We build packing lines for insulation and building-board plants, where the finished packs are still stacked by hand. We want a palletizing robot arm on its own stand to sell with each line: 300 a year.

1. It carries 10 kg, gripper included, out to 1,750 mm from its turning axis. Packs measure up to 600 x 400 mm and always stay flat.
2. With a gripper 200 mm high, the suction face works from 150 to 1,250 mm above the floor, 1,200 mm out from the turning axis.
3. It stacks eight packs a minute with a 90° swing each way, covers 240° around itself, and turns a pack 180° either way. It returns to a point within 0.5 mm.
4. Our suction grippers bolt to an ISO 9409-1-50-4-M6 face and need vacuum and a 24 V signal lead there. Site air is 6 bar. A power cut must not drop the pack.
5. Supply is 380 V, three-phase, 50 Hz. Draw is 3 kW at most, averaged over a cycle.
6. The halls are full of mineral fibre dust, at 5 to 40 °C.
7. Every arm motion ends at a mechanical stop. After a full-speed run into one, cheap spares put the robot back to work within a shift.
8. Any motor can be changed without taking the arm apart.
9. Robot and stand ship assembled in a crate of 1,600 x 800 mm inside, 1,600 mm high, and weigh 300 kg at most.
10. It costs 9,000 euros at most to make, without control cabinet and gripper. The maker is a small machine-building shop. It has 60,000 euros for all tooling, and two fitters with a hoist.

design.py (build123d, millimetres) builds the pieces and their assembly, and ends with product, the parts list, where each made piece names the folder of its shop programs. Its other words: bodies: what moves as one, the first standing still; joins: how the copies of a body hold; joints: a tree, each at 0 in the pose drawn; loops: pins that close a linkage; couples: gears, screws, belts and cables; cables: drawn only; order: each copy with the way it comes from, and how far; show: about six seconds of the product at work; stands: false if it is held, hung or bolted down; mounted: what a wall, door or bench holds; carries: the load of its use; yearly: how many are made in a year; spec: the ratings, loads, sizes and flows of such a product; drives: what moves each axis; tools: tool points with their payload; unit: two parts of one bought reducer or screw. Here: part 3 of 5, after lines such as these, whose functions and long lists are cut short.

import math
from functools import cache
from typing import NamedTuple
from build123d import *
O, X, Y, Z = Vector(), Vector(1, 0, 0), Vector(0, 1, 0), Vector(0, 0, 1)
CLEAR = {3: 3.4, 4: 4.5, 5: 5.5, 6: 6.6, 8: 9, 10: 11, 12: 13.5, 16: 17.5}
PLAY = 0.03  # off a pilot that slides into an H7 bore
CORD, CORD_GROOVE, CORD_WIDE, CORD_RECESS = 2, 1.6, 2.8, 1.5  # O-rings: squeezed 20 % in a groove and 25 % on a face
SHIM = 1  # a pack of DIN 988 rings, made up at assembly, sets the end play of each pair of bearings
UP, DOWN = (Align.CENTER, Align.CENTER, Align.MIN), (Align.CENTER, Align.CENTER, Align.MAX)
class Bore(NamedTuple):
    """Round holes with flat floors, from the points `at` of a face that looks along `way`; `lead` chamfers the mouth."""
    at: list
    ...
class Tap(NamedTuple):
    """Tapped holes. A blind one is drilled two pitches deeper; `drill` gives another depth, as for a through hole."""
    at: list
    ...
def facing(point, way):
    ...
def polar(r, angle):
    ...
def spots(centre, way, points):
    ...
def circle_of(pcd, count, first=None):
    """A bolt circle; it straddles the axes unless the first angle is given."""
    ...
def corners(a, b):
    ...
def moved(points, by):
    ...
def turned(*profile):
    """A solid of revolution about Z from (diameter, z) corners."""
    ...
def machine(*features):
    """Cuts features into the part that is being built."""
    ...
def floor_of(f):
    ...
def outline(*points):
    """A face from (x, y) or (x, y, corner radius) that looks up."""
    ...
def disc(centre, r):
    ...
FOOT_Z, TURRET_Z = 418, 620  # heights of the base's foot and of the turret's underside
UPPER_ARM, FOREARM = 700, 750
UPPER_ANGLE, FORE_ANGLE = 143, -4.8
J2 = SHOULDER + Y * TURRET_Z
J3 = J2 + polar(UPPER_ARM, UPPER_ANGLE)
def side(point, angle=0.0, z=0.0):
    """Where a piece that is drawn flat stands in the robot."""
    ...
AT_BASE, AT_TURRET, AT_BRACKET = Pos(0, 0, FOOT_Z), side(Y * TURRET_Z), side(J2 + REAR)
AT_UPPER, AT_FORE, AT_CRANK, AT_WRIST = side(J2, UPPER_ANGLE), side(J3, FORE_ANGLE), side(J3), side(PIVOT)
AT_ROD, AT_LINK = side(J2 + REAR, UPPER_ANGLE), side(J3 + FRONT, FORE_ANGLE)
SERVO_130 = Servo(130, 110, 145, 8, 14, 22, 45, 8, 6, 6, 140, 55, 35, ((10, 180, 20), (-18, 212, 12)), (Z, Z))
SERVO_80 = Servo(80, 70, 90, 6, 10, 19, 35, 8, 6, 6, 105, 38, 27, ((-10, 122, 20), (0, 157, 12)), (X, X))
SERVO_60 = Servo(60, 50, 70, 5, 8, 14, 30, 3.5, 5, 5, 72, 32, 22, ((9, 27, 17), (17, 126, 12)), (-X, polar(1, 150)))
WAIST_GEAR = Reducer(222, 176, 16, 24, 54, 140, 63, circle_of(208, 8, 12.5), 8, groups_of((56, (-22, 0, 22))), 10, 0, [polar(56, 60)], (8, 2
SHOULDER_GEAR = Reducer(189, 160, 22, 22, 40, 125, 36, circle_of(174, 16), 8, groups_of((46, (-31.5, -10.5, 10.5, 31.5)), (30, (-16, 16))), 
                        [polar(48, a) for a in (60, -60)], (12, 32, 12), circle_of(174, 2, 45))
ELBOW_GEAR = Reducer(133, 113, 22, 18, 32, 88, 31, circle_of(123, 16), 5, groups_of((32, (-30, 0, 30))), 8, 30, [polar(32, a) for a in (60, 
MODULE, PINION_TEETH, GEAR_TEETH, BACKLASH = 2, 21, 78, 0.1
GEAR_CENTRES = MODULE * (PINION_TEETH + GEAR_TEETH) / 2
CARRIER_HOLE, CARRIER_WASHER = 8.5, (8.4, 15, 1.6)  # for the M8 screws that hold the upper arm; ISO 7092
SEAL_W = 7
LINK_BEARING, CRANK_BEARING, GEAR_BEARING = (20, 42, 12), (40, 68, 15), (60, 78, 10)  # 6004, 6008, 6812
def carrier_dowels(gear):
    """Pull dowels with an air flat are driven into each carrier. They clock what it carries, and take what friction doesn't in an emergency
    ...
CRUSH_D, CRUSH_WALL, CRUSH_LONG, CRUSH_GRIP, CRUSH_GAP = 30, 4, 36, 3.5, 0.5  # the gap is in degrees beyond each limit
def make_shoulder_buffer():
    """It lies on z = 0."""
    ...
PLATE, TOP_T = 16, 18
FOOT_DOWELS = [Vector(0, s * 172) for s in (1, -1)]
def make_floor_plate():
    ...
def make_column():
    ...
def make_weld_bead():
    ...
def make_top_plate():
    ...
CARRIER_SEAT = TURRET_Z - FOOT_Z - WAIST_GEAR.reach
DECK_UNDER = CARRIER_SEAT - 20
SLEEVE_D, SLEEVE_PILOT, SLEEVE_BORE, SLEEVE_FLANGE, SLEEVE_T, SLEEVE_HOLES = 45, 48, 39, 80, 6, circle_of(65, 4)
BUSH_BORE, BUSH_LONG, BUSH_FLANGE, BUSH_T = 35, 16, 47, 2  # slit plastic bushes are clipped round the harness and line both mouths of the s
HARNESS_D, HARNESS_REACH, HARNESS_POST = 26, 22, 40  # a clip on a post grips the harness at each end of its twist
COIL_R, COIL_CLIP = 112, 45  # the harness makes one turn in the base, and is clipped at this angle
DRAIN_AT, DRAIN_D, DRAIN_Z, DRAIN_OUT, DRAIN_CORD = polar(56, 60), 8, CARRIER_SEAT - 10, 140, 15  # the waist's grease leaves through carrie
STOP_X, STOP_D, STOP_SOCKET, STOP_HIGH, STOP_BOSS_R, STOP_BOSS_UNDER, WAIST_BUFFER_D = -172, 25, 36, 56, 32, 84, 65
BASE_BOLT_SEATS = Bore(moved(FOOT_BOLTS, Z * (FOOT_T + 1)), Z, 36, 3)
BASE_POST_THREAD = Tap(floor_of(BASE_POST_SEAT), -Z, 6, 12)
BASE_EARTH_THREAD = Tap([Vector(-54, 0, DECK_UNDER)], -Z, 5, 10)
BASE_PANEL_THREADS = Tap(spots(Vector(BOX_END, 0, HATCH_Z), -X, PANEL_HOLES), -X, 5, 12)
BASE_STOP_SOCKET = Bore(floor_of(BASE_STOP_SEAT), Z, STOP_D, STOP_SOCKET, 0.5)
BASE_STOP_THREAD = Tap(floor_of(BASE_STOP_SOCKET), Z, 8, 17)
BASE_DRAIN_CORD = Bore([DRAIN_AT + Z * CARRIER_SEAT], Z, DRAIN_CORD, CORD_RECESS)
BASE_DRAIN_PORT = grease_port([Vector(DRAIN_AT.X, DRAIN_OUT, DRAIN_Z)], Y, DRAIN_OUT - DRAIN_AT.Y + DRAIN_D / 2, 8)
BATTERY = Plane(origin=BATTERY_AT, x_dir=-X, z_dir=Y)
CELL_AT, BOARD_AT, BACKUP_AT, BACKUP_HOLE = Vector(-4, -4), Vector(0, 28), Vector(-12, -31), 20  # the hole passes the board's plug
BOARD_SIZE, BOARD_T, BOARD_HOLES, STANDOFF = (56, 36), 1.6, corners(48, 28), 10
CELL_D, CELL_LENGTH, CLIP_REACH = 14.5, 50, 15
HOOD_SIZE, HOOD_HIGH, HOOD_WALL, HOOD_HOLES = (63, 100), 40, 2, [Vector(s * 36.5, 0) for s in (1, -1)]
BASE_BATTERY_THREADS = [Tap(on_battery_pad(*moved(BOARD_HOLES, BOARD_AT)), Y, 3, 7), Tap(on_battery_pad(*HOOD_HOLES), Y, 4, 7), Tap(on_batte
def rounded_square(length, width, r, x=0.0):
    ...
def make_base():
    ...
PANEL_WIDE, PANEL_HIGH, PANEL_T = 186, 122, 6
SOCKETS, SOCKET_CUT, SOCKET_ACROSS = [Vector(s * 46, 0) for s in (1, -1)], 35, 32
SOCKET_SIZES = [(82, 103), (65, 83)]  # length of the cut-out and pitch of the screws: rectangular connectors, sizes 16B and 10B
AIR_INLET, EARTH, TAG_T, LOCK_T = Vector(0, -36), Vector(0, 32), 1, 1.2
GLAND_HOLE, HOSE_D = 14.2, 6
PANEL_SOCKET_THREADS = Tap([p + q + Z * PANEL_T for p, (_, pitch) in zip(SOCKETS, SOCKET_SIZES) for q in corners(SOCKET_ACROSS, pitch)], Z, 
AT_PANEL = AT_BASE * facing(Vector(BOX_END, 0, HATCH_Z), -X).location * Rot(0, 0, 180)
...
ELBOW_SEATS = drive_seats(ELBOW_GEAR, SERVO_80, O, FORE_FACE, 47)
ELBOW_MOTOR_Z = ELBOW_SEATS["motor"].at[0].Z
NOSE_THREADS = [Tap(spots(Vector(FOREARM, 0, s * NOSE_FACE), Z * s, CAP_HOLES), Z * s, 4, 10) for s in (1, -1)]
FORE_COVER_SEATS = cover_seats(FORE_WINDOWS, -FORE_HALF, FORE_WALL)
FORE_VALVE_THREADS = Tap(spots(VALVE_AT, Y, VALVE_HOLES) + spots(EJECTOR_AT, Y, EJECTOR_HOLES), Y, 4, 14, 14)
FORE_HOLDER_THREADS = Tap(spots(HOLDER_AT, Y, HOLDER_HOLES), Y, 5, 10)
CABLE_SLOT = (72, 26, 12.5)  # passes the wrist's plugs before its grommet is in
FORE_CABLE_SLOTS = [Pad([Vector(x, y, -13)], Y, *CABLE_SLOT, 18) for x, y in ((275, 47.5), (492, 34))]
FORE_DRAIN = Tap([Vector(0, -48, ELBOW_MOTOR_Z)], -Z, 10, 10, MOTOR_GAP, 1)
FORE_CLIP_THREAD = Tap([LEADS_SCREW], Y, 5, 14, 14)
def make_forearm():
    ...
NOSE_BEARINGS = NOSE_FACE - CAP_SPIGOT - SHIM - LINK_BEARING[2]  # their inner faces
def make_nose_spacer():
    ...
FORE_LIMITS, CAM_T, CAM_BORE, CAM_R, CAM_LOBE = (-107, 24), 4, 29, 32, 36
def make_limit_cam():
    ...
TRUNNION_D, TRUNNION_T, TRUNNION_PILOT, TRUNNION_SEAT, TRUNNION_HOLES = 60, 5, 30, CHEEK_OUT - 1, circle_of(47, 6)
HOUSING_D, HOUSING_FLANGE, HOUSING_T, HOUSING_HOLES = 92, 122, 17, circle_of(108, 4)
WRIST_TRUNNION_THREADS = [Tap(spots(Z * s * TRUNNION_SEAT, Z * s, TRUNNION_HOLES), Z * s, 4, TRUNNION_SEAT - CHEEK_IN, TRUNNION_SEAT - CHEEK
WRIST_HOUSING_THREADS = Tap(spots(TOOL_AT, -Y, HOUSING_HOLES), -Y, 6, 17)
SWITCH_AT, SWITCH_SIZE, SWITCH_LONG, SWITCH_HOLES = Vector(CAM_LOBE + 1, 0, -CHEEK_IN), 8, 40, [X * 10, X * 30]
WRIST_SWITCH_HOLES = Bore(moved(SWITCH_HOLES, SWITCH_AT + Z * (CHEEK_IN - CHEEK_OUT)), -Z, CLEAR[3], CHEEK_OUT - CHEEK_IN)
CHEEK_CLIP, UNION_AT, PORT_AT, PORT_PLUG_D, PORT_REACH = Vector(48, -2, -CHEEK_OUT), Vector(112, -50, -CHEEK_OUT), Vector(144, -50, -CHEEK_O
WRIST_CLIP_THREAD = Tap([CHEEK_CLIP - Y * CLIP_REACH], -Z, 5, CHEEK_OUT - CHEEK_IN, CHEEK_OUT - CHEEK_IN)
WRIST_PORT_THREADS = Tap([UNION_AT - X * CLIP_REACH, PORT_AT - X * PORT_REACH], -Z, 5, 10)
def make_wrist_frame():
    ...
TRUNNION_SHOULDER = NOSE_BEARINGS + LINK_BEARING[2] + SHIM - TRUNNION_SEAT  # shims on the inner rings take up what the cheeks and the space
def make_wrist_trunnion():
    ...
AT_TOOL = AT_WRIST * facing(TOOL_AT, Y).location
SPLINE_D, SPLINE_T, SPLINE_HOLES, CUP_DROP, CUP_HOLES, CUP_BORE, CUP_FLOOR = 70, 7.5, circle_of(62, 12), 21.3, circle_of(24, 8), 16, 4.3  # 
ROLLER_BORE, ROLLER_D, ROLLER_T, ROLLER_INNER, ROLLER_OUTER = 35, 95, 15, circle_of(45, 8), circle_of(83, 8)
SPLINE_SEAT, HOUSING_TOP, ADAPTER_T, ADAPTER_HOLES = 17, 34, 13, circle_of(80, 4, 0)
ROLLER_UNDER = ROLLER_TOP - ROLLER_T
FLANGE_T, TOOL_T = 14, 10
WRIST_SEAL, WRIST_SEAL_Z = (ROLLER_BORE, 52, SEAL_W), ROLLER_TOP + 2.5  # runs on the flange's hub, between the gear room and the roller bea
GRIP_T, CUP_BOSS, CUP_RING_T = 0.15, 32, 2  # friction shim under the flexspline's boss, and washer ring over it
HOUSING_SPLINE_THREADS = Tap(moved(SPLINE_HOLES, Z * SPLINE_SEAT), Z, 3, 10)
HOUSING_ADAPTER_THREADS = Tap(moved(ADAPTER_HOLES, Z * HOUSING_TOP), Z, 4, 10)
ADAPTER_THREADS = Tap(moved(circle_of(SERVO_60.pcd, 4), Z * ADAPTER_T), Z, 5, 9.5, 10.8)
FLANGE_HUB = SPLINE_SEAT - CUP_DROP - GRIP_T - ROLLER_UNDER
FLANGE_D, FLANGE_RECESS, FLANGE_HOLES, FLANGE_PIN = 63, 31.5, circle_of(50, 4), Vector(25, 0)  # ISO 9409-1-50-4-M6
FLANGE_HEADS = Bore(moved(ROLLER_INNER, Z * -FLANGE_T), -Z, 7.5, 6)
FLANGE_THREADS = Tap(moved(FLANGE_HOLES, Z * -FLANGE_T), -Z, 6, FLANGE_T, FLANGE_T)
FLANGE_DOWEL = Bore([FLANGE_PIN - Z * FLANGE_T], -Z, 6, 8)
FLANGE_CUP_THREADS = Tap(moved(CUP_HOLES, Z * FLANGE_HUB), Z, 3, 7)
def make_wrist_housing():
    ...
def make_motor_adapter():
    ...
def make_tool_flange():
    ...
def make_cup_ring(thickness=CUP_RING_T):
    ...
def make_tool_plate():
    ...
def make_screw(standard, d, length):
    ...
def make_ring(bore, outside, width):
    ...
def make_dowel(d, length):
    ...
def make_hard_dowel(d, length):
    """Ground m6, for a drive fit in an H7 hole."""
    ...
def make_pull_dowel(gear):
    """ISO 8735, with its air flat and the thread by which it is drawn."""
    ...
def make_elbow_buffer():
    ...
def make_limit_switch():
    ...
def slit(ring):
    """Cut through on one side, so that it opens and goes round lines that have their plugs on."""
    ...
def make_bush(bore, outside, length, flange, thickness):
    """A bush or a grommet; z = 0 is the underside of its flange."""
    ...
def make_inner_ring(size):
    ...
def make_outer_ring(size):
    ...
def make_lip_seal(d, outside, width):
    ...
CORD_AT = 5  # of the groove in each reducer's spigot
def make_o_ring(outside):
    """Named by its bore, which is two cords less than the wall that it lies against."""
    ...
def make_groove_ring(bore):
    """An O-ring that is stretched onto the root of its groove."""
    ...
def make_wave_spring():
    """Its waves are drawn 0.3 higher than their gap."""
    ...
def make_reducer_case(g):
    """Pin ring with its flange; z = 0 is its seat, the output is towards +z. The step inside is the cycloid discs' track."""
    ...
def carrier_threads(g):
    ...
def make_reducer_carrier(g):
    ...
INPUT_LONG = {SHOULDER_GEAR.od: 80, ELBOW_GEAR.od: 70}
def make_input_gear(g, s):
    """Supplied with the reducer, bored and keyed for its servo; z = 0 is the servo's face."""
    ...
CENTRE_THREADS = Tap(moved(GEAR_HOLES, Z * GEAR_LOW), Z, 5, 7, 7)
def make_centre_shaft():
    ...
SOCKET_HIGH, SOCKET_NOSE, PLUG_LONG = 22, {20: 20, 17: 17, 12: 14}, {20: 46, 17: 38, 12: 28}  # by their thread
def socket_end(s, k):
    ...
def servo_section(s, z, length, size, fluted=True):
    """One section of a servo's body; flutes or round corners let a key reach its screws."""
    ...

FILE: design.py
def make_servo_stator(s):
    """z = 0 is the mounting face, the shaft points to +z and the sockets to +y."""
    with BuildPart() as stator:
        with BuildSketch():
            RectangleRounded(s.frame, s.frame, 0.1 * s.frame)
        extrude(amount=-s.flange)
        add(servo_section(s, -s.flange, s.stator - s.flange, s.frame))
        Cylinder(s.spigot / 2 - PLAY / 2, 3.5, align=UP)
        add(turned((0, 4), (s.shaft + 5.1, 4), (s.shaft + 5.1, -19.9), (0.5 * s.frame + 1, -19.9), (0.5 * s.frame + 1, 13.9 - s.stator), (s.shaft + 0.1, 13.9 - s.stator), (s.shaft + 0.1, -s.stator), (0, -s.stator)), mode=Mode.SUBTRACT)
        machine(Bore(circle_of(s.pcd, 4), Z, CLEAR[s.screw], s.flange))
    return stator.part


def rotor_thread(s):
    return Tap([Z * s.reach], Z, s.end_screw, 3 * s.end_screw)


def make_servo_rotor(s):
    """With the DIN 6885 key that it is sold with, on +x."""
    tail = s.stator + s.brake + 10
    with BuildPart() as rotor:
        add(turned((0, s.reach), (s.shaft - 1, s.reach), (s.shaft - 0.01, s.reach - 0.5), (s.shaft - 0.01, s.collar), (s.shaft + 5, s.collar), (s.shaft + 5, -20), (0.5 * s.frame, -20), (0.5 * s.frame, 14 - s.stator),
                   (s.shaft, 14 - s.stator), (s.shaft, -tail), (0, -tail)))
        with BuildSketch(Plane.YZ.offset(s.shaft / 2 - 3)):
            with Locations((0, (s.reach + s.collar) / 2)):
                SlotOverall(s.reach - s.collar - 3, s.key - 0.02, rotation=90)
        extrude(amount=3 + 0.4 * s.key)
        machine(rotor_thread(s))
    return rotor.part


def make_servo_brake(s):
    with BuildPart() as brake:
        add(servo_section(s, -s.stator, s.brake, s.frame - 1))
        machine(Bore([Z * -s.stator], Z, s.shaft + 0.2, s.brake))
    return brake.part


def make_servo_encoder(s):
    with BuildPart() as encoder:
        add(servo_section(s, -s.stator - s.brake, s.encoder, 0.8 * s.frame + 6, False))
        machine(Bore([Z * (-s.stator - s.brake)], Z, s.shaft + 0.2, 11))
    return encoder.part


def socket_thread(end, way, d):
    return {"male": True, "d": d, "pitch": 1, "from": list(end), "to": list(end - way * 6.5)}


def socket_threads(s, start, end):
    return [socket_thread(socket_end(s, k), s.outlets[k], d) for k, (_, behind, d) in enumerate(s.sockets) if start < behind <= end]


def make_plug(thread):
    """A keyed, straight circular plug; z = 0 is its socket's end."""
    nut, end = thread + 6, PLUG_LONG[thread]
    return lathe_part([(thread, -6), (nut, -6), (nut, 7), (nut - 3, 8.5), (nut - 3, end - 10), (nut - 6, end - 8), (nut - 8, end), (0, end), (0, 0), (thread, 0)])


VALVE_LEAD = Vector(18, 0, 9)


def make_valve_plug():
    """A keyed, angled plug M8; z = 0 is its socket's end. It passes a 25 mm hole."""
    with BuildPart() as plug:
        add(turned((8, -6), (11, -6), (11, 2), (10, 3), (10, 13), (8, 14), (0, 14), (0, 0), (8, 0)))
        add(turned((0, 0), (8, 0), (8, VALVE_LEAD.X - 4), (6, VALVE_LEAD.X), (0, VALVE_LEAD.X)).moved(Pos(0, 0, VALVE_LEAD.Z) * Rot(0, 90, 0)))
    return plug.part


PORT_HALF = 17  # of the length of the two ports for the gripper


def make_vacuum_union():
    return lathe_part([(8, -PORT_HALF), (13, -PORT_HALF), (13, 2 - PORT_HALF), (LEADS_D, 3 - PORT_HALF), (LEADS_D, PORT_HALF - 3), (13, PORT_HALF - 2), (13, PORT_HALF), (8, PORT_HALF), (8, 2), (6, 2), (6, -2), (8, -2)])


def make_gripper_socket():
    return lathe_part([(0, 7 - PORT_HALF), (8, 7 - PORT_HALF), (8, -PORT_HALF), (PORT_PLUG_D, -PORT_HALF), (PORT_PLUG_D, PORT_HALF - 8), (8.5, PORT_HALF), (0, PORT_HALF)])


def make_circular_spline():
    return lathe_part([(50.9, 0), (SPLINE_D - 1, 0), (SPLINE_D - 0.02, 0.5), (SPLINE_D - 0.02, SPLINE_T), (50.9, SPLINE_T)], Bore(SPLINE_HOLES, -Z, 3.5, SPLINE_T))


def make_flexspline():
    low = -CUP_DROP
    return lathe_part([(CUP_BORE, low), (CUP_BOSS, low), (CUP_BOSS, low + 0.3), (45.6, low + 0.3), (49.8, low + 2.4), (49.8, -0.6), (50.4, 0), (50.4, SPLINE_T), (48.6, SPLINE_T), (48.6, low + 2.7), (45, low + 0.9),
                       (CUP_BOSS, low + 0.9), (CUP_BOSS, low + CUP_FLOOR), (CUP_BORE, low + CUP_FLOOR)], Bore(moved(CUP_HOLES, Z * low), -Z, 3.5, CUP_FLOOR))


WAVE_HUB_D, WAVE_HUB = 24, 20  # its hub sits on the servo's keyed shaft, against the end washer, and is held there by two set screws
WAVE_THREADS = [Tap([polar(WAVE_HUB_D / 2, a) + Z * (WAVE_HUB - 6)], polar(1, a), 4, 6, 6) for a in (120, 240)]


def make_wave_generator():
    with BuildPart() as plug:
        add(turned((SERVO_60.shaft, 0), (48.3, 0), (48.3, 7.2), (44.5, 7.2), (44.5, 4), (38.8, 4), (38.8, 7.2), (WAVE_HUB_D, 7.2), (WAVE_HUB_D, WAVE_HUB), (SERVO_60.shaft, WAVE_HUB)))
        Box(SERVO_60.shaft / 2 + 2.3, SERVO_60.key, WAVE_HUB, align=(Align.MIN, Align.CENTER, Align.MIN), mode=Mode.SUBTRACT)
        machine(*WAVE_THREADS)
    return plug.part


ROLLER_THREADS = Tap(ROLLER_INNER, -Z, 4, ROLLER_T, ROLLER_T)
ROLLER_HEADS = Bore(ROLLER_OUTER, -Z, 8, 4.4)


def make_roller_outer_ring():
    return lathe_part([(66.5, 0), (ROLLER_D - 1.5, 0), (ROLLER_D - 0.02, 0.75), (ROLLER_D - 0.02, ROLLER_T - 0.75), (ROLLER_D - 1.5, ROLLER_T), (66.5, ROLLER_T), (66.5, 11.7), (74.9, 7.5), (66.5, 3.3)],
                      ROLLER_HEADS, Bore(ROLLER_OUTER, -Z, CLEAR[4], ROLLER_T))


def make_roller_inner_ring():
    return lathe_part([(ROLLER_BORE, 0.75), (ROLLER_BORE + 1.5, 0), (65.5, 0), (65.5, 3.3), (66.3, 3.3), (74.7, 7.5), (66.3, 11.7), (65.5, 11.7), (65.5, ROLLER_T), (ROLLER_BORE, ROLLER_T)], ROLLER_THREADS)


def make_screw_plug(thread, length, collar, high, key):
    with BuildPart() as plug:
        add(turned((0, -length), (thread - 1.5, -length), (thread, 0.75 - length), (thread, 0), (collar, 0), (collar, high - 0.4), (collar - 0.8, high), (0, high)))
        with BuildSketch(Plane.XY.offset(high)):
            RegularPolygon(key / 2, 6, major_radius=False)
        extrude(amount=-high - 2, mode=Mode.SUBTRACT)
    return plug.part


CLIP_BAND, CLIP_TAB = 2.8, 2.2


def make_clip(d, reach, screw):
    """A rubber-lined P-clip on z = 0; the bundle runs along y and the screw stands at x = reach."""
    with BuildPart() as clip:
        with BuildSketch(Plane.XZ):
            Rectangle(reach + 1.2 * screw, CLIP_TAB, align=(Align.MIN, Align.MIN))
            with Locations((0, d / 2 + CLIP_BAND)):
                Circle(d / 2 + CLIP_BAND - 0.05)
                Circle(d / 2, mode=Mode.SUBTRACT)
        extrude(amount=1.25 * screw, both=True)
        machine(Bore([X * reach], -Z, screw + 0.4, CLIP_TAB))
    return clip.part


def make_grommet():
    """Lines a cable slot, 0.3 oversize; z = 0 is the underside of its lip."""
    length, width, r = CABLE_SLOT
    with BuildPart() as grommet:
        extrude(rounded_square(length + 0.3, width + 0.3, r + 0.15), amount=-16)
        extrude(rounded_square(length + 4, width + 4, r + 2), amount=1.5)
        extrude(rounded_square(length - 4, width - 4, r - 2), amount=16, both=True, mode=Mode.SUBTRACT)
    return grommet.part


def make_cell():
    return lathe_part([(0, -CELL_LENGTH / 2), (CELL_D, -CELL_LENGTH / 2), (CELL_D, CELL_LENGTH / 2 - 1), (5, CELL_LENGTH / 2 - 1), (5, CELL_LENGTH / 2), (0, CELL_LENGTH / 2)])


def make_battery_cover():
    with BuildPart() as cover:
        with BuildSketch():
            RectangleRounded(*HOOD_SIZE, 3)
        extrude(amount=HOOD_HIGH)
        fillet(cover.faces().sort_by(Axis.Z)[-1].edges(), 2.5)
        with BuildSketch():
            SlotOverall(2 * HOOD_HOLES[0].X + 10, 10)
        extrude(amount=HOOD_WALL + 1)
        Box(HOOD_SIZE[0] - 2 * HOOD_WALL, HOOD_SIZE[1] - 2 * HOOD_WALL, HOOD_HIGH - HOOD_WALL, align=UP, mode=Mode.SUBTRACT)
        machine(Bore(HOOD_HOLES, -Z, CLEAR[4], HOOD_WALL + 1))
    return cover.part


SOCKET_FLANGE, SOCKET_BACK, OVER_LEVERS = 4.5, 10, 57
LEVER = [(-24, 9, 3), (-10, 9, 3), (12, 30, 2), (12, 40, 2), (-2, 34, 3), (-12, 42, 3), (-24, 42, 3)]  # from the end of the housing, latched
POWER_POLES = [(6, [(i * 10, y) for i in (-1, 0, 1) for y in (-27, -12)]), (3.5, [(i * 7, y) for i in (-1.5, -0.5, 0.5, 1.5) for y in (4, 11)]), (2.5, [(i * 5 - 12.5, y) for i in range(6) for y in (22, 28)])]
SIGNAL_POLES = [(2.5, [(i * 5 - 12.5, j * 8) for i in range(6) for j in range(-3, 4)])]


def make_base_connector(size, poles):
    length, pitch = size
    with BuildPart() as housing:
        with BuildSketch():
            RectangleRounded(43, pitch + 10, 4)
        extrude(amount=SOCKET_FLANGE)
        with BuildSketch():
            RectangleRounded(41, pitch - 11, 5)
        extrude(amount=28)
        with BuildSketch(Plane.XY.offset(28)):
            RectangleRounded(34, length - 1, 3)
        extrude(amount=-8, mode=Mode.SUBTRACT)
        with BuildSketch():
            RectangleRounded(SOCKET_CUT - 2, length - 4, 2)
        extrude(amount=-SOCKET_BACK)
        for s in (1, -1):  # two levers, each with its pegs, its cheeks and its handle
            end = (pitch - 11) / 2
            for x in (20, -OVER_LEVERS / 2):
                extrude(Plane.YZ.offset(x) * disc((s * (end - 17), 15), 4), amount=OVER_LEVERS / 2 - 20)
            for x in (24, -26.5):
                extrude(Plane.YZ.offset(x) * outline(*[(s * (end + y), z, r) for y, z, r in LEVER]), amount=2.5)
            extrude(Plane.YZ * disc((s * (end + 13), 36), 3.5), amount=26.5, both=True)
        machine(Bore(corners(SOCKET_ACROSS, pitch), -Z, CLEAR[4], SOCKET_FLANGE), *(Bore(spots(Z * 20, Z, places), Z, d, 6) for d, places in poles))
    return housing.part


def make_bulkhead(bore, thread, inside, flats, outside, nose):
    """A fitting that passes a wall: its thread points to -z and its hexagon bears on z = 0."""
    with BuildPart() as fitting:
        with BuildSketch():
            RegularPolygon(flats / 2, 6, major_radius=False)
        extrude(amount=5)
        add(turned((0, -inside), (thread, -inside), (thread, 1), (nose, 1), (nose, outside - 2), (nose - 3, outside), (0, outside)))
        machine(Bore([Z * outside], Z, bore, inside + outside))
    return fitting.part


def make_lock_nut(thread, flats, high):
    with BuildPart() as nut:
        with BuildSketch():
            RegularPolygon(flats / 2, 6, major_radius=False)
            Circle(thread / 2, mode=Mode.SUBTRACT)
        extrude(amount=high)
    return nut.part


def make_standoff(d, flats, length, stud):
    """Male-female; its hexagon stands on z = 0."""
    with BuildPart() as standoff:
        with BuildSketch():
            RegularPolygon(flats / 2, 6, major_radius=False)
        extrude(amount=length)
        add(turned((0, 0), (d, 0), (d, 0.1 * d - stud), (0.8 * d, -stud), (0, -stud)))
        machine(Bore([Z * length], Z, d, 2 * d))
    return standoff.part


def make_earth_tag():
    with BuildPart() as tag:
        with BuildSketch():
            with Locations((5, 0)):
                SlotOverall(20, 10)
            Circle(2.65, mode=Mode.SUBTRACT)
        extrude(amount=TAG_T)
        with Locations((12, 0, 2.5)):
            Cylinder(2.4, 8, rotation=(0, 90, 0))
    return tag.part


SPLIT_HIGH, SPLIT_EAR, SPLIT_HALF, SPLIT_PORTS = 21, 5, 34, (11, -11)


def make_conduit_splitter():
    with BuildPart() as splitter:
        extrude(outline((-SPLIT_HALF, -15, 3), (-4, -15, 20), (16, -24, 20), (SPLIT_HALF, -24, 3), (SPLIT_HALF, 24, 3), (16, 24, 20), (-4, 15, 20), (-SPLIT_HALF, 15, 3)), amount=SPLIT_HIGH + 15)
        fillet(splitter.faces().sort_by(Axis.Z)[-1].edges(), 2.5)
        with BuildSketch():
            with Locations((SPLITTER_HOLES[0].X, 0)):
                SlotOverall(53, 11, rotation=90)
        extrude(amount=SPLIT_EAR)
        machine(Bore(SPLITTER_HOLES, -Z, CLEAR[5], SPLIT_EAR))
    return splitter.part


HOLDER_LONG, HOLDER_WIDE, HOLDER_HIGH, HOLDER_AXIS, HOLDER_PORTS, HOLDER_GRIP = 30, 58, 42, 14, (15, -15), 22


def make_conduit_holder(high=HOLDER_HIGH, crown=24):
    """Grips both branches, which run along x."""
    with BuildPart() as holder:
        with BuildSketch(Plane.YZ):
            add(outline((-HOLDER_WIDE / 2, 0), (HOLDER_WIDE / 2, 0), (HOLDER_WIDE / 2, high, crown), (-HOLDER_WIDE / 2, high, crown)))
        extrude(amount=HOLDER_LONG / 2, both=True)
        fillet(holder.edges().filter_by_position(Axis.Z, 1, high).filter_by(Plane.YZ), 2)
        machine(Bore(HOLDER_HOLES, -Z, CLEAR[5], high), Bore(moved(HOLDER_HOLES, Z * high), Z, 9.5, high - HOLDER_GRIP),
                Bore([Vector(HOLDER_LONG / 2, y, HOLDER_AXIS) for y in HOLDER_PORTS], X, BRANCH_D, HOLDER_LONG))
    return holder.part


AIR_HIGH, AIR_AXIS, EJECTOR_END = 20, 10, 45
PORT_D, PORT_PITCH, PORT_STUD = 9.73, 0.907, 6  # G1/8
COIL_SOCKET, VACUUM_PORT, VACUUM_D = Vector(76, 18.5, AIR_AXIS), Vector(5, 13, AIR_AXIS), 8


def along_x(*profile):
    return turned(*profile).moved(Pos(0, 0, AIR_AXIS) * Rot(0, 90, 0))


def make_air_valve():
    with BuildPart() as valve:
        Box(57, 20, AIR_HIGH, align=UP)
        fillet(valve.edges().filter_by(Axis.X), 2)
        add(along_x((0, 28), (14, 28), (14, 44), (10, 46), (10, 68), (17, 70), (17, 82), (0, 82)))
        with Locations((8, 0, AIR_HIGH)):  # outlet elbow
            Cylinder(5, 9, align=UP)
        with Locations(facing(COIL_SOCKET, Y).location):
            Cylinder(4, 12, align=DOWN)
        machine(Bore(VALVE_HOLES, -Z, CLEAR[4], AIR_HIGH))
    return valve.part

def make_ejector():
    with BuildPart() as ejector:
        Box(2 * EJECTOR_END, 20, AIR_HIGH, align=UP)
        fillet(ejector.edges().filter_by(Axis.X), 1.5)
        with Locations(facing(VACUUM_PORT, Y).location):
            Cylinder(7, 12, align=DOWN)
        machine(Bore(EJECTOR_HOLES, -Z, CLEAR[4], AIR_HIGH), Bore([VACUUM_PORT], Y, VACUUM_D, 12), *(Bore([Vector(s * EJECTOR_END, 0, AIR_AXIS)], X * s, PORT_D, PORT_STUD + 2) for s in (1, -1)))
    return ejector.part


def make_ejector_silencer():
    with BuildPart() as silencer:
        add(along_x((0, EJECTOR_END - PORT_STUD), (PORT_D, EJECTOR_END - PORT_STUD), (PORT_D, EJECTOR_END), (19, EJECTOR_END), (19, 122), (0, 122)))
        with Locations(*[(89 + 18 * k, s * 9, AIR_AXIS + up) for k in (-1, 0, 1) for s in (1, -1) for up in (-3.5, 3.5)]):
            Box(14, 7, 3.5, mode=Mode.SUBTRACT)
    return silencer.part


def make_ejector_inlet():
    with BuildPart() as inlet:
        add(along_x((0, -77), (10, -77), (10, -72), (13, -71), (13, -EJECTOR_END), (PORT_D, -EJECTOR_END), (PORT_D, PORT_STUD - EJECTOR_END), (0, PORT_STUD - EJECTOR_END)))
        with BuildSketch(Plane(origin=(-EJECTOR_END, 0, AIR_AXIS), z_dir=-X)):
            RegularPolygon(8.5, 6, major_radius=False)
        extrude(amount=12)
    return inlet.part


# ---------------------------------------------------------------- Where everything stands
def on(frame, points, way, out=0.0):
    """Places on points of a piece, `out` along `way`, with z along `way`."""
    return [frame * facing(Vector(p) + way * out, way).location for p in points]


def into(frame, f, grip):
    """Places for the screws that go into the holes f through `grip`."""
    return on(frame, f.at, f.way, grip)


def aimed(point, x, z):
    return Plane(origin=point, x_dir=x, z_dir=z).location


AT_WAIST = Pos(0, 0, TURRET_Z)
AT_WAIST_GEAR = AT_TURRET * facing(O, -Y).location
AT_CENTRE = AT_WAIST * Rot(0, 0, WAIST_MOTOR_ANGLE + 180 / GEAR_TEETH)
AT_WAIST_MOTOR = AT_TURRET * aimed(WAIST_MOTOR, X, -Y)
AT_WAIST_ROTOR = AT_WAIST_MOTOR * Rot(0, 0, 180 - WAIST_MOTOR_ANGLE)
AT_PINION = AT_WAIST * Location(polar(GEAR_CENTRES, WAIST_MOTOR_ANGLE) + Z * PINION_LOW, (0, 0, WAIST_MOTOR_ANGLE + 180))
AT_SHOULDER_MOTOR, AT_ELBOW_MOTOR = side(J2, 90, SHOULDER_MOTOR_Z), side(J3, FORE_ANGLE, ELBOW_MOTOR_Z)
AT_WRIST_MOTOR = AT_TOOL * aimed(Z * (HOUSING_TOP + ADAPTER_T), -Y, -Z)
AT_SHOULDER_CASE, AT_SHOULDER_CARRIER = side(J2, 0, RING_FACE), side(J2, UPPER_ANGLE, RING_FACE)
AT_ELBOW_CASE, AT_ELBOW_CARRIER = side(J3, FORE_ANGLE, FORE_FACE), side(J3, UPPER_ANGLE + HEAD_TURN, FORE_FACE)
AT_JOURNAL, AT_CRANK_CAP = side(J3, UPPER_ANGLE + HEAD_TURN, JOURNAL_SEAT), side(J3, 0, CRANK_FACE)
AT_CRANK_WASHER = side(J3, UPPER_ANGLE + HEAD_TURN, CRANK_BEARINGS + 2 * CRANK_BEARING[2])
AT_SPLINE, AT_ROLLER, AT_ADAPTER = (AT_TOOL * Pos(0, 0, z) for z in (SPLINE_SEAT, ROLLER_UNDER, HOUSING_TOP))
AT_TOOL_PLATE = AT_ROLLER * Pos(0, 0, -FLANGE_T - TOOL_T)
AT_WAVE = AT_SPLINE * Rot(0, 0, -90)
AT_GLAND = AT_WAIST * Location((GLAND_X, 0, DECK_SEAT), (0, 0, 180))
AT_TOP_POST = AT_GLAND * aimed(GLAND_POST, Y, -X)
AT_BATTERY = AT_BASE * BATTERY.location
AT_BOARD = AT_BATTERY * Pos(BOARD_AT + Z * STANDOFF)
AT_CELL = AT_BATTERY * facing(CELL_AT + Z * (CELL_D / 2 + CLIP_BAND), X).location
AT_EARTHS = [AT_PANEL * aimed(EARTH, -Y, -Z), AT_BASE * aimed(BASE_EARTH_THREAD.at[0], -X, -Z)]
AT_VALVE, AT_EJECTOR, AT_HOLDER = (AT_FORE * facing(p, Y).location for p in (VALVE_AT, EJECTOR_AT, HOLDER_AT))
AT_SPLITTER = AT_UPPER * Pos(SPLITTER_AT)
AT_SLEEVE = AT_BASE * Pos(0, 0, DECK_UNDER - SLEEVE_T)
AT_HARNESS = [AT_BASE * aimed(polar(COIL_R, COIL_CLIP) + Z * (DECK_UNDER - HARNESS_POST), -polar(1, COIL_CLIP), -Z), AT_TOP_POST * Pos(-HARNESS_REACH, 0, HARNESS_POST)]
AT_BRANCH_CLIP = AT_CRANK * aimed(BRANCH_AT, -Z, Y)
AT_LEAD_CLIPS = [AT_FORE * aimed(LEADS_AT, LEADS_SCREW - LEADS_AT, Y), AT_WRIST * aimed(CHEEK_CLIP, -Y, -Z), AT_WRIST * aimed(UNION_AT, -X, -Z)]
AT_PORT_CLIP = AT_WRIST * aimed(PORT_AT, -X, -Z)
AT_UNION, AT_GRIPPER_SOCKET = (AT_WRIST * facing(p - Z * (d / 2 + CLIP_BAND), Y).location for p, d in ((UNION_AT, LEADS_D), (PORT_AT, PORT_PLUG_D)))
AT_BUFFERS = into(AT_TURRET, TURRET_BUFFER_THREAD, 0) + into(AT_BRACKET, BRACKET_BUFFER_THREAD, 0)
AT_HUB_SEATS, AT_HEAD_SEATS = (on(AT_UPPER, floor_of(f), Z) for f in (ARM_HUB_HEADS, ARM_HEAD_HEADS))
AT_INPUT_ENDS = [AT_SHOULDER_MOTOR * Pos(0, 0, INPUT_LONG[SHOULDER_GEAR.od]), AT_ELBOW_MOTOR * Pos(0, 0, INPUT_LONG[ELBOW_GEAR.od])]
AT_PORTS = into(AT_TURRET, TURRET_WAIST_PORT[1], 0) + into(AT_TURRET, TURRET_SHOULDER_PORT[1], 0) + into(AT_BASE, BASE_DRAIN_PORT[1], 0) + into(AT_UPPER, ARM_PORT[1], 0) + into(AT_FORE, FORE_DRAIN, 0)
RING_T, HUB_RING_T = 1, 1.5  # copper sealing rings
# The four link pivots: the eye's frame, the eye's body, the lug's body, and the side from which the pin goes in
PIVOTS = [(AT_ROD, "tie rod", "turret", 1), (AT_ROD * Pos(UPPER_ARM, 0), "tie rod", "crank", -1), (AT_LINK, "link", "crank", -1), (AT_LINK * Pos(FOREARM, 0), "link", "wrist", 1)]
AT_LINK_BEARINGS = [at * Pos(0, 0, BEARINGS_FAR + k * LINK_BEARING[2]) for at, *_ in PIVOTS for k in (0, 1)] + [AT_FORE * facing(Vector(FOREARM, 0, s * NOSE_BEARINGS), Z * s).location for s in (1, -1)]
AT_PIVOT_CAPS = [at * Pos(0, 0, EYE_NEAR) for at, *_ in PIVOTS] + [AT_FORE * facing(Vector(FOREARM, 0, s * NOSE_FACE), Z * s).location for s in (1, -1)]
AT_PINS = [at * facing(Z * (LUG_NEAR if s > 0 else LUG_FAR), Z * s).location for at, _, _, s in PIVOTS]
AT_CRANK_BEARINGS = [AT_CRANK * Pos(0, 0, CRANK_BEARINGS + k * CRANK_BEARING[2]) for k in (0, 1)]
AT_TRUNNIONS = [AT_WRIST * facing(Z * s * TRUNNION_SEAT, Z * s).location for s in (1, -1)]
AT_COVERS = on(AT_UPPER, floor_of(ARM_COVER_SEATS[0]), -Z) + on(AT_FORE, floor_of(FORE_COVER_SEATS[0]), -Z)
AT_CONNECTORS = on(AT_PANEL, SOCKETS, Z, PANEL_T)


def plug_on(motor, s, k):
    return motor * facing(socket_end(s, k), s.outlets[k]).location


AT_POWER_PLUGS, AT_SIGNAL_PLUGS = ([plug_on(AT_WAIST_MOTOR, SERVO_130, k), plug_on(AT_SHOULDER_MOTOR, SERVO_130, k), plug_on(AT_ELBOW_MOTOR, SERVO_80, k)] for k in (0, 1))
AT_WRIST_PLUG, AT_VALVE_PLUG = plug_on(AT_WRIST_MOTOR, SERVO_60, 0), AT_VALVE * aimed(COIL_SOCKET, -X, Y)
AT_SIGNAL_PLUGS += [plug_on(AT_WRIST_MOTOR, SERVO_60, 1)]
AT_CAM, AT_SWITCH = AT_PIVOT_CAPS[-1] * Pos(0, 0, CAP_T), AT_WRIST * Pos(SWITCH_AT)

# Cap screws are class 12.9, the others 10.9. All screws and the link pins are set with anaerobic thread lock, which also seals those that end in grease.
# M8 takes 30 N m, the link pins 40. On the upper arm each head has a hard washer (160 MPa on the casting), and friction holds 2,060 N m at the
# shoulder and 810 at the elbow; with the dowels, both hold their reducer's emergency-stop torque, 3,920 and 1,225 N m.
CAP, BUTTON, SUNK, GRUB = "ISO4762", "ISO7380", "ISO10642", "ISO4026"
SCREWS = {  # standard, thread, length, body, places
    "Foot bolt": (CAP, 16, 40, "base", on(AT_BASE, floor_of(BASE_BOLT_SEATS), Z, 3)),
    "Waist carrier screw": (CAP, 10, 35, "base", into(AT_WAIST_GEAR, carrier_threads(WAIST_GEAR), CARRIER_SEAT - DECK_UNDER)),
    "Sleeve screw": (CAP, 5, 16, "base", into(AT_SLEEVE, SLEEVE_SCREW_HOLES, 0)),
    "Stop screw": (CAP, 8, 90, "base", into(AT_BASE, BASE_STOP_THREAD, STOP_LONG - STOP_HEAD)),
    "Harness clip screw": (CAP, 6, 10, "base", on(AT_HARNESS[0], [X * HARNESS_REACH], Z, CLIP_TAB)),
    "Panel screw": (BUTTON, 5, 16, "base", into(AT_BASE, BASE_PANEL_THREADS, PANEL_T)),
    "Connector screw": (CAP, 4, 10, "base", into(AT_PANEL, PANEL_SOCKET_THREADS, SOCKET_FLANGE)),
    "Board screw": (CAP, 3, 6, "base", on(AT_BOARD, BOARD_HOLES, Z, BOARD_T)),
    "Earth screw": (CAP, 5, 8, "base", [at * Pos(0, 0, TAG_T + LOCK_T) for at in AT_EARTHS]),
    "Cell clip screw": (CAP, 5, 8, "base", into(AT_BASE, BASE_BATTERY_THREADS[2], CLIP_TAB)),
    "Battery cover screw": (BUTTON, 4, 8, "base", into(AT_BASE, BASE_BATTERY_THREADS[1], HOOD_WALL + 1)),
    "Waist case screw": (CAP, 8, 40, "turret", into(AT_TURRET, TURRET_CASE_THREADS, WAIST_GEAR.flange)),
    "Dog screw": (CAP, 12, 40, "turret", into(AT_TURRET, TURRET_DOG_THREADS, DOG_T)),
    "Waist motor screw": (CAP, 8, 30, "turret", into(AT_TURRET, TURRET_MOTOR_THREADS, SERVO_130.flange)),
    "Shoulder motor screw": (CAP, 8, 30, "turret", into(AT_TURRET, SHOULDER_SEATS["motor"], SERVO_130.flange)),
    "Shoulder case screw": (CAP, 8, 40, "turret", into(AT_TURRET, SHOULDER_SEATS["case"], SHOULDER_GEAR.flange)),
    "Bracket screw": (CAP, 8, 30, "turret", on(AT_BRACKET, floor_of(BRACKET_SPOT_FACES), Y)),
    "Buffer screw": (CAP, 5, 12, "turret", [at * Pos(0, 0, CRUSH_GRIP) for at in AT_BUFFERS]),
    "Conduit bracket screw": (CAP, 6, 12, "turret", into(AT_TURRET, TURRET_GLAND_THREADS, GLAND_T)),
    "Top clip screw": (CAP, 6, 10, "turret", on(AT_HARNESS[1], [X * HARNESS_REACH], Z, CLIP_TAB)),
    "Centre gear screw": (SUNK, 5, 20, "centre gear", into(AT_CENTRE, CENTRE_THREADS, GEAR_WIDE)),
    "Pinion screw": (CAP, 6, 16, "waist rotor", on(AT_PINION, [O], -Z, 4)),
    "Shoulder input screw": (CAP, 6, 45, "shoulder rotor", on(AT_INPUT_ENDS[0], [O], Z, RING_T)),
    "Elbow input screw": (CAP, 6, 45, "elbow rotor", on(AT_INPUT_ENDS[1], [O], Z, RING_T)),
    "Hub screw": (CAP, 8, 35, "upper arm", [at * Pos(0, 0, WASHER_T) for at in AT_HUB_SEATS]),
    "Head screw": (CAP, 8, 50, "upper arm", [at * Pos(0, 0, WASHER_T) for at in AT_HEAD_SEATS]),
    "Journal screw": (CAP, 6, 16, "upper arm", on(AT_JOURNAL, floor_of(JOURNAL_HEADS), Z)),
    "Crank washer screw": (SUNK, 6, 16, "upper arm", into(AT_CRANK_WASHER, CRANK_WASHER_SINKS, 0)),
    "Arm cover screw": (BUTTON, 4, 8, "upper arm", into(AT_UPPER, ARM_COVER_SEATS[1], COVER_T)),
    "Conduit clip screw": (CAP, 6, 10, "upper arm", into(AT_UPPER, ARM_CLIP_THREAD, CLIP_TAB)),
    "Splitter screw": (CAP, 5, 12, "upper arm", into(AT_UPPER, ARM_SPLITTER_THREADS, SPLIT_EAR)),
    "Crank cap screw": (BUTTON, 5, 16, "crank", into(AT_CRANK, CRANK_CAP_THREADS, CRANK_CAP_T)),
    "Branch clip screw": (CAP, 5, 30, "crank", into(AT_CRANK, CRANK_CLIP_THREADS, HOLDER_GRIP)),
    "Rod cap screw": (SUNK, 4, 12, "tie rod", into(AT_ROD, ROD_EYES["caps"], CAP_T)),
    "Link cap screw": (SUNK, 4, 12, "link", into(AT_LINK, LINK_EYES["caps"], CAP_T)),
    "Nose cap screw": (SUNK, 4, 12, "forearm", into(AT_FORE, NOSE_THREADS[0], CAP_T)),
    "Cam screw": (SUNK, 4, 16, "forearm", into(AT_FORE, NOSE_THREADS[1], CAP_T + CAM_T)),
    "Elbow case screw": (CAP, 5, 30, "forearm", into(AT_FORE, ELBOW_SEATS["case"], ELBOW_GEAR.flange)),
    "Elbow motor screw": (CAP, 6, 20, "forearm", into(AT_FORE, ELBOW_SEATS["motor"], SERVO_80.flange)),
    "Forearm cover screw": (BUTTON, 4, 8, "forearm", into(AT_FORE, FORE_COVER_SEATS[1], COVER_T)),
    "Valve screw": (BUTTON, 4, 25, "forearm", into(AT_FORE, FORE_VALVE_THREADS, AIR_HIGH)),
    "Holder screw": (CAP, 5, 30, "forearm", into(AT_FORE, FORE_HOLDER_THREADS, HOLDER_GRIP)),
    "Lead clip screw": (CAP, 5, 10, "forearm", into(AT_FORE, FORE_CLIP_THREAD, CLIP_TAB)),
    "Cheek clip screw": (CAP, 5, 10, "wrist", into(AT_WRIST, WRIST_CLIP_THREAD, CLIP_TAB) + into(AT_WRIST, WRIST_PORT_THREADS, CLIP_TAB)),
    "Switch screw": (SUNK, 3, 20, "wrist", into(AT_WRIST, WRIST_SWITCH_HOLES, 0)),
    "Trunnion screw": (SUNK, 4, 12, "wrist", [p for f in WRIST_TRUNNION_THREADS for p in into(AT_WRIST, f, TRUNNION_T)]),
    "Housing screw": (CAP, 6, 30, "wrist", into(AT_WRIST, WRIST_HOUSING_THREADS, HOUSING_T)),
    "Roller bearing screw": (CAP, 4, 20, "wrist", on(AT_ROLLER, floor_of(ROLLER_HEADS), -Z)),
    "Spline screw": (CAP, 3, 16, "wrist", into(AT_TOOL, HOUSING_SPLINE_THREADS, SPLINE_T)),
    "Adapter screw": (CAP, 4, 20, "wrist", into(AT_TOOL, HOUSING_ADAPTER_THREADS, ADAPTER_T)),
    "Wrist motor screw": (CAP, 5, 16, "wrist", into(AT_ADAPTER, ADAPTER_THREADS, SERVO_60.flange)),
    "Wave generator screw": (CAP, 5, 12, "wrist rotor", on(AT_SPLINE, [O], -Z, 1.2)),
    "Set screw": (GRUB, 4, 5, "wrist rotor", [into(AT_WAVE, f, 0)[0] for f in WAVE_THREADS]),
    "Cup screw": (CAP, 3, 12, "flange", into(AT_ROLLER, FLANGE_CUP_THREADS, GRIP_T + CUP_FLOOR + CUP_RING_T)),
    "Flange screw": (CAP, 4, 20, "flange", on(AT_ROLLER, floor_of(FLANGE_HEADS), -Z)),
    "Tool plate screw": (SUNK, 6, 20, "flange", into(AT_ROLLER, FLANGE_THREADS, TOOL_T)),
}


def each(places, piece):
    return [at * piece for at in places]


def dowels(carrier, gear):
    holes = carrier_dowels(gear)
    return each(into(carrier, holes, -holes.depth), make_pull_dowel(gear))


def screws(name):
    standard, d, length, _, places = SCREWS[name]
    return each(places, make_screw(standard, d, length))


if __name__ == "__main__":
    stator, rotor, brake, encoder = (make(SERVO_130) for make in (make_servo_stator, make_servo_rotor, make_servo_brake, make_servo_encoder))
    assembly = Compound(children=[
        Location() * make_floor_plate(),  # Floor plate-1
        Pos(0, 0, PLATE) * make_column(),  # Column-1
        Pos(0, 0, PLATE) * make_weld_bead(),  # Weld bead-1
        Pos(0, 0, FOOT_Z - TOP_T) * make_top_plate(),  # Top plate-1
        *each(on(AT_BASE, FOOT_DOWELS, Z, -12), make_dowel(10, 24)),  # Foot dowel
        AT_BASE * make_base(),  # Base-1
        *each(on(AT_BASE, floor_of(BASE_BOLT_SEATS), Z), make_ring(17, 30, 3)),  # Foot washer
        into(AT_BASE, BASE_STOP_THREAD, 0)[0] * make_stop_sleeve(),  # Stop sleeve-1
        into(AT_BASE, BASE_STOP_SOCKET, 0)[0] * make_ring(STOP_D - 0.4, WAIST_BUFFER_D, STOP_HIGH),  # Waist buffer-1
        into(AT_BASE, BASE_DRAIN_CORD, -CORD_RECESS / 2)[0] * make_o_ring(DRAIN_CORD),  # Drain O-ring-1
        AT_SLEEVE * make_cable_sleeve(),  # Cable sleeve-1
        AT_SLEEVE * Pos(0, 0, SLEEVE_CORD) * make_groove_ring(SLEEVE_PILOT),  # Sleeve O-ring-1
        *each(on(AT_SLEEVE, [O], -Z) + on(AT_SLEEVE, [Z * SLEEVE_LONG], Z), slit(make_bush(BUSH_BORE, SLEEVE_BORE, BUSH_LONG - BUSH_T, BUSH_FLANGE, BUSH_T))),  # Sleeve bush
        *each(into(AT_BASE, BASE_POST_THREAD, 0) + [AT_TOP_POST], make_standoff(6, 10, HARNESS_POST, 10)),  # Harness post
        on(AT_TOP_POST, [O], -Z, GLAND_T)[0] * make_lock_nut(6, 10, 5.2),  # Post nut-1
        *each(AT_HARNESS, make_clip(HARNESS_D, HARNESS_REACH, 6)),  # Harness clip
        AT_PANEL * make_connector_plate(),  # Connector plate-1
        AT_CONNECTORS[0] * make_base_connector(SOCKET_SIZES[0], POWER_POLES),  # Power connector-1
        AT_CONNECTORS[1] * make_base_connector(SOCKET_SIZES[1], SIGNAL_POLES),  # Signal connector-1
        AT_PANEL * Pos(AIR_INLET + Z * PANEL_T) * make_bulkhead(HOSE_D, 14, 20, 17, 14, 14),  # Air inlet-1
        on(AT_PANEL, [AIR_INLET], -Z)[0] * make_lock_nut(14, 17, 4),  # Air inlet nut-1
        *each(AT_EARTHS, make_earth_tag()),  # Earth tag
        *each([at * Pos(0, 0, TAG_T) for at in AT_EARTHS], make_ring(5.1, 9.2, LOCK_T)),  # Earth washer
        *each(into(AT_BASE, BASE_BATTERY_THREADS[0], 0), make_standoff(3, 5.5, STANDOFF, 6)),  # Standoff
        AT_BOARD * make_battery_board(),  # Battery board-1
        AT_BATTERY * aimed(CELL_AT, Y, Z) * make_clip(CELL_D, CLIP_REACH, 5),  # Cell clip-1
        AT_CELL * make_cell(),  # Encoder cell-1
        AT_BATTERY * Pos(BACKUP_AT) * slit(make_bush(4, BACKUP_HOLE + 0.3, 10, BACKUP_HOLE + 4, 1.5)),  # Battery grommet-1
        AT_BATTERY * make_battery_cover(),  # Battery cover-1
        AT_WAIST_GEAR * make_reducer_carrier(WAIST_GEAR),  # Waist reducer carrier-1
        *dowels(AT_WAIST_GEAR, WAIST_GEAR),  # Waist dowel
        AT_WAIST_GEAR * make_reducer_case(WAIST_GEAR),  # Waist reducer case-1
        AT_WAIST_GEAR * Pos(0, 0, -CORD_AT) * make_groove_ring(WAIST_GEAR.spigot),  # Waist O-ring-1
        AT_CENTRE * make_centre_shaft(),  # Waist reducer input-1
        AT_CENTRE * Pos(0, 0, GEAR_LOW) * make_centre_gear(),  # Centre gear-1
        AT_WAIST * Pos(0, 0, CHAMBER_TOP + 2) * make_inner_ring(GEAR_BEARING),  # Centre bearing inner ring-1
        AT_WAIST * Pos(0, 0, CHAMBER_TOP + 2) * make_outer_ring(GEAR_BEARING),  # Centre bearing outer ring-1
        AT_WAIST * Pos(0, 0, CHAMBER_TOP + 2 + GEAR_BEARING[2]) * make_wave_spring(),  # Wave spring-1
        into(AT_TURRET, TURRET_SEAL, 0)[0] * Rot(180, 0, 0) * make_lip_seal(*SLEEVE_SEAL),  # Sleeve seal-1
        AT_TURRET * make_turret(),  # Turret-1
        AT_WAIST_GEAR * make_waist_dog(),  # Waist dog-1
        *each(into(AT_TURRET, TURRET_DOG_DOWELS, -TURRET_DOG_DOWELS.depth), make_hard_dowel(DOG_DOWEL, DOG_DOWEL_LONG)),  # Dog dowel
        *each([AT_WAIST_MOTOR, AT_SHOULDER_MOTOR], stator),  # Main servo stator
        *each([AT_WAIST_ROTOR, AT_SHOULDER_MOTOR], rotor),  # Main servo rotor
        *each([AT_WAIST_MOTOR, AT_SHOULDER_MOTOR], brake),  # Main servo brake
        *each([AT_WAIST_MOTOR, AT_SHOULDER_MOTOR], encoder),  # Main servo encoder
        AT_WAIST_MOTOR * Pos(0, 0, CORD_RECESS / 2) * make_o_ring(SERVO_130.spigot + 2 * CORD),  # Motor O-ring-1
        AT_PINION * make_waist_pinion(),  # Waist pinion-1
        on(AT_PINION, [O], -Z)[0] * make_pinion_washer(),  # Pinion washer-1

        *each(AT_PORTS, make_ring(10.2, 14, RING_T)),  # Plug ring
        *each([at * Pos(0, 0, RING_T) for at in AT_PORTS], make_screw_plug(10, 8, 14, 3, 5)),  # Grease plug
        AT_GLAND * make_conduit_bracket(),  # Conduit bracket-1
        on(AT_GLAND, [Z * GLAND_Y], X, GLAND_T)[0] * slit(make_bulkhead(CONDUIT_BORE, 25, 10, 34, 22, 33)),  # Conduit fitting-1
        on(AT_GLAND, [Z * GLAND_Y], -X)[0] * slit(make_lock_nut(25, 32, 5)),  # Conduit nut-1
        AT_BRACKET * make_rod_bracket(),  # Rod bracket-1
        *each(into(AT_TURRET, TURRET_BRACKET_DOWELS, -TURRET_BRACKET_DOWELS.depth), make_dowel(6, 20)),  # Bracket dowel
        *each(AT_BUFFERS, make_shoulder_buffer()),  # Shoulder buffer
        AT_SHOULDER_CASE * make_reducer_case(SHOULDER_GEAR),  # Shoulder reducer case-1
        AT_SHOULDER_CARRIER * make_reducer_carrier(SHOULDER_GEAR),  # Shoulder reducer carrier-1
        AT_SHOULDER_MOTOR * make_input_gear(SHOULDER_GEAR, SERVO_130),  # Shoulder reducer input-1
        AT_SHOULDER_CASE * Pos(0, 0, -CORD_AT) * make_groove_ring(SHOULDER_GEAR.spigot),  # Shoulder O-ring-1
        on(AT_TURRET, floor_of(SHOULDER_SEATS["seal"]), Z, -SEAL_W)[0] * make_lip_seal(SHOULDER_GEAR.sleeve, SHOULDER_SEATS["seal"].d, SEAL_W),  # Shoulder seal-1
        AT_UPPER * make_upper_arm(),  # Upper arm-1
        *dowels(AT_SHOULDER_CARRIER, SHOULDER_GEAR),  # Hub dowel
        *dowels(AT_ELBOW_CARRIER, ELBOW_GEAR),  # Head dowel
        *each(AT_HUB_SEATS, make_ring(*CARRIER_WASHER)),  # Hub washer
        *each(AT_HEAD_SEATS, make_ring(*CARRIER_WASHER)),  # Head washer
        *each([at for f in (ARM_CORD_SEATS, ARM_JOURNAL_CORD) for at in into(AT_UPPER, f, -CORD_RECESS / 2)], make_o_ring(ARM_CORD_SEATS.d)),  # Arm O-ring
        *each(AT_INPUT_ENDS, make_ring(6.2, 10, RING_T)),  # Input ring
        into(AT_UPPER, ARM_PLUG_THREAD, 0)[0] * make_ring(20.2, 24, HUB_RING_T),  # Hub plug ring-1
        into(AT_UPPER, ARM_PLUG_THREAD, HUB_RING_T)[0] * make_screw_plug(20, 14, 25, 4, 10),  # Hub plug-1
        *each(AT_COVERS, make_cover()),  # Cover
        AT_UPPER * Location((CONDUIT_CLIP_X, CONDUIT_Y, ARM_FACE), (0, 0, 90)) * make_clip(CONDUIT_D, CONDUIT_REACH, 6),  # Conduit clip-1
        AT_SPLITTER * make_conduit_splitter(),  # Conduit splitter-1
        AT_ELBOW_CASE * make_reducer_case(ELBOW_GEAR),  # Elbow reducer case-1
        AT_ELBOW_CARRIER * make_reducer_carrier(ELBOW_GEAR),  # Elbow reducer carrier-1
        AT_ELBOW_MOTOR * make_input_gear(ELBOW_GEAR, SERVO_80),  # Elbow reducer input-1
        AT_ELBOW_CASE * Pos(0, 0, -CORD_AT) * make_groove_ring(ELBOW_GEAR.spigot),  # Elbow O-ring-1
        on(AT_FORE, floor_of(ELBOW_SEATS["seal"]), Z, -SEAL_W)[0] * make_lip_seal(ELBOW_GEAR.sleeve, ELBOW_SEATS["seal"].d, SEAL_W),  # Elbow seal-1
        AT_ELBOW_MOTOR * make_servo_stator(SERVO_80),  # Elbow servo stator-1
        AT_ELBOW_MOTOR * make_servo_rotor(SERVO_80),  # Elbow servo rotor-1
        AT_ELBOW_MOTOR * make_servo_brake(SERVO_80),  # Elbow servo brake-1
        AT_ELBOW_MOTOR * make_servo_encoder(SERVO_80),  # Elbow servo encoder-1
        *each(AT_POWER_PLUGS, make_plug(20)),  # Power plug
        *each(AT_SIGNAL_PLUGS, make_plug(12)),  # Encoder plug
        AT_FORE * make_forearm(),  # Forearm-1
        AT_HOLDER * make_conduit_holder(),  # Conduit holder-1
        *each(on(AT_FORE, [f.at[0] for f in FORE_CABLE_SLOTS], Y), slit(make_grommet())),  # Grommet
        AT_VALVE * make_air_valve(),  # Air valve-1
        AT_VALVE_PLUG * make_valve_plug(),  # Valve plug-1
        *each(AT_LEAD_CLIPS, make_clip(LEADS_D, CLIP_REACH, 5)),  # Lead clip
        *each([into(AT_FORE, f, 0)[0] for f in FORE_BUFFER_THREADS], make_elbow_buffer()),  # Elbow buffer
        AT_CAM * make_limit_cam(),  # Limit cam-1
        AT_SWITCH * make_limit_switch(),  # Limit switch-1
        AT_EJECTOR * make_ejector(),  # Ejector-1
        AT_EJECTOR * make_ejector_silencer(),  # Ejector silencer-1
        AT_EJECTOR * make_ejector_inlet(),  # Ejector inlet-1
        AT_JOURNAL * make_crank_journal(),  # Crank journal-1
        *each(AT_CRANK_BEARINGS, make_inner_ring(CRANK_BEARING)),  # Crank bearing inner ring
        *each(AT_CRANK_BEARINGS, make_outer_ring(CRANK_BEARING)),  # Crank bearing outer ring
        AT_CRANK * make_bell_crank(),  # Bell crank-1
        AT_CRANK_WASHER * make_crank_washer(),  # Crank washer-1
        AT_CRANK_CAP * Pos(0, 0, -CAP_SPIGOT - SHIM) * make_ring(55, CRANK_BEARING[1] - 0.1, SHIM),  # Crank shim-1
        AT_CRANK_CAP * make_crank_cap(),  # Crank cap-1
        AT_BRANCH_CLIP * make_conduit_holder(2 * HOLDER_AXIS, 12),  # Branch clip-1
        AT_ROD * make_tie_rod(),  # Tie rod-1
        AT_LINK * make_overhead_link(),  # Overhead link-1
        *each(AT_LINK_BEARINGS, make_inner_ring(LINK_BEARING)),  # Pivot bearing inner ring
        *each(AT_LINK_BEARINGS, make_outer_ring(LINK_BEARING)),  # Pivot bearing outer ring
        *each([at * Pos(0, 0, -CAP_SPIGOT - SHIM) for at in AT_PIVOT_CAPS], make_ring(30, LINK_BEARING[1] - 0.1, SHIM)),  # Pivot shim
        *each(AT_PIVOT_CAPS, make_pivot_cap()),  # Pivot cap
        *each(AT_PINS, make_pin_spacer()),  # Pin spacer
        *each([at * Pos(0, 0, -PIN_SEAT - PIN_THREAD) for at in AT_PINS], make_link_pin()),  # Link pin
        AT_FORE * Pos(FOREARM, 0, -NOSE_BEARINGS) * make_nose_spacer(),  # Nose spacer-1
        AT_WRIST * make_wrist_frame(),  # Wrist frame-1
        *each(AT_TRUNNIONS, make_wrist_trunnion()),  # Wrist trunnion
        *each([at * Pos(0, 0, TRUNNION_SHOULDER - SHIM) for at in AT_TRUNNIONS], make_ring(20.1, 28, SHIM)),  # Trunnion shim
        AT_UNION * make_vacuum_union(),  # Vacuum union-1
        AT_PORT_CLIP * make_clip(PORT_PLUG_D, PORT_REACH, 5),  # Port clip-1
        AT_GRIPPER_SOCKET * make_gripper_socket(),  # Gripper socket-1
        AT_TOOL * make_wrist_housing(),  # Wrist housing-1
        AT_ADAPTER * make_motor_adapter(),  # Motor adapter-1
        AT_WRIST_MOTOR * make_servo_stator(SERVO_60),  # Wrist servo stator-1
        AT_WRIST_MOTOR * make_servo_rotor(SERVO_60),  # Wrist servo rotor-1
        AT_WRIST_MOTOR * make_servo_brake(SERVO_60),  # Wrist servo brake-1
        AT_WRIST_MOTOR * make_servo_encoder(SERVO_60),  # Wrist servo encoder-1
        AT_WRIST_PLUG * make_plug(17),  # Wrist plug-1
        AT_SPLINE * make_circular_spline(),  # Circular spline-1
        AT_SPLINE * make_flexspline(),  # Flexspline-1
        AT_ROLLER * Pos(0, 0, FLANGE_HUB) * make_cup_ring(GRIP_T),  # Friction shim-1
        AT_SPLINE * Pos(0, 0, CUP_FLOOR - CUP_DROP) * make_cup_ring(),  # Cup ring-1
        AT_WAVE * make_wave_generator(),  # Wave generator-1
        AT_SPLINE * Pos(0, 0, -1.2) * make_ring(5.3, 20, 1.2),  # Wave generator washer-1
        AT_ROLLER * make_roller_outer_ring(),  # Roller bearing outer ring-1
        AT_ROLLER * make_roller_inner_ring(),  # Roller bearing inner ring-1
        AT_ROLLER * make_tool_flange(),  # Tool flange-1
        AT_TOOL * Pos(0, 0, WRIST_SEAL_Z) * make_lip_seal(*WRIST_SEAL),  # Wrist seal-1
        AT_ROLLER * Pos(FLANGE_PIN - Z * (FLANGE_T + FLANGE_DOWEL.depth)) * make_dowel(6, 16),  # Tool dowel-1
        AT_TOOL_PLATE * make_tool_plate(),  # Tool plate-1
        *screws("Foot bolt"),  # Foot bolt
        *screws("Waist carrier screw"),  # Waist carrier screw
        *screws("Sleeve screw"),  # Sleeve screw
        *screws("Stop screw"),  # Stop screw
        *screws("Harness clip screw"),  # Harness clip screw
        *screws("Panel screw"),  # Panel screw
        *screws("Connector screw"),  # Connector screw
        *screws("Board screw"),  # Board screw
        *screws("Earth screw"),  # Earth screw
        *screws("Cell clip screw"),  # Cell clip screw
        *screws("Battery cover screw"),  # Battery cover screw
        *screws("Waist case screw"),  # Waist case screw
        *screws("Dog screw"),  # Dog screw
        *screws("Waist motor screw"),  # Waist motor screw
        *screws("Shoulder motor screw"),  # Shoulder motor screw
        *screws("Shoulder case screw"),  # Shoulder case screw
        *screws("Bracket screw"),  # Bracket screw
        *screws("Buffer screw"),  # Buffer screw
        *screws("Conduit bracket screw"),  # Conduit bracket screw
        *screws("Top clip screw"),  # Top clip screw
        *screws("Centre gear screw"),  # Centre gear screw
        *screws("Pinion screw"),  # Pinion screw
        *screws("Shoulder input screw"),  # Shoulder input screw
        *screws("Elbow input screw"),  # Elbow input screw
        *screws("Hub screw"),  # Hub screw
        *screws("Head screw"),  # Head screw
        *screws("Journal screw"),  # Journal screw
        *screws("Crank washer screw"),  # Crank washer screw
        *screws("Arm cover screw"),  # Arm cover screw
        *screws("Conduit clip screw"),  # Conduit clip screw
        *screws("Splitter screw"),  # Splitter screw
        *screws("Crank cap screw"),  # Crank cap screw
        *screws("Branch clip screw"),  # Branch clip screw
        *screws("Rod cap screw"),  # Rod cap screw
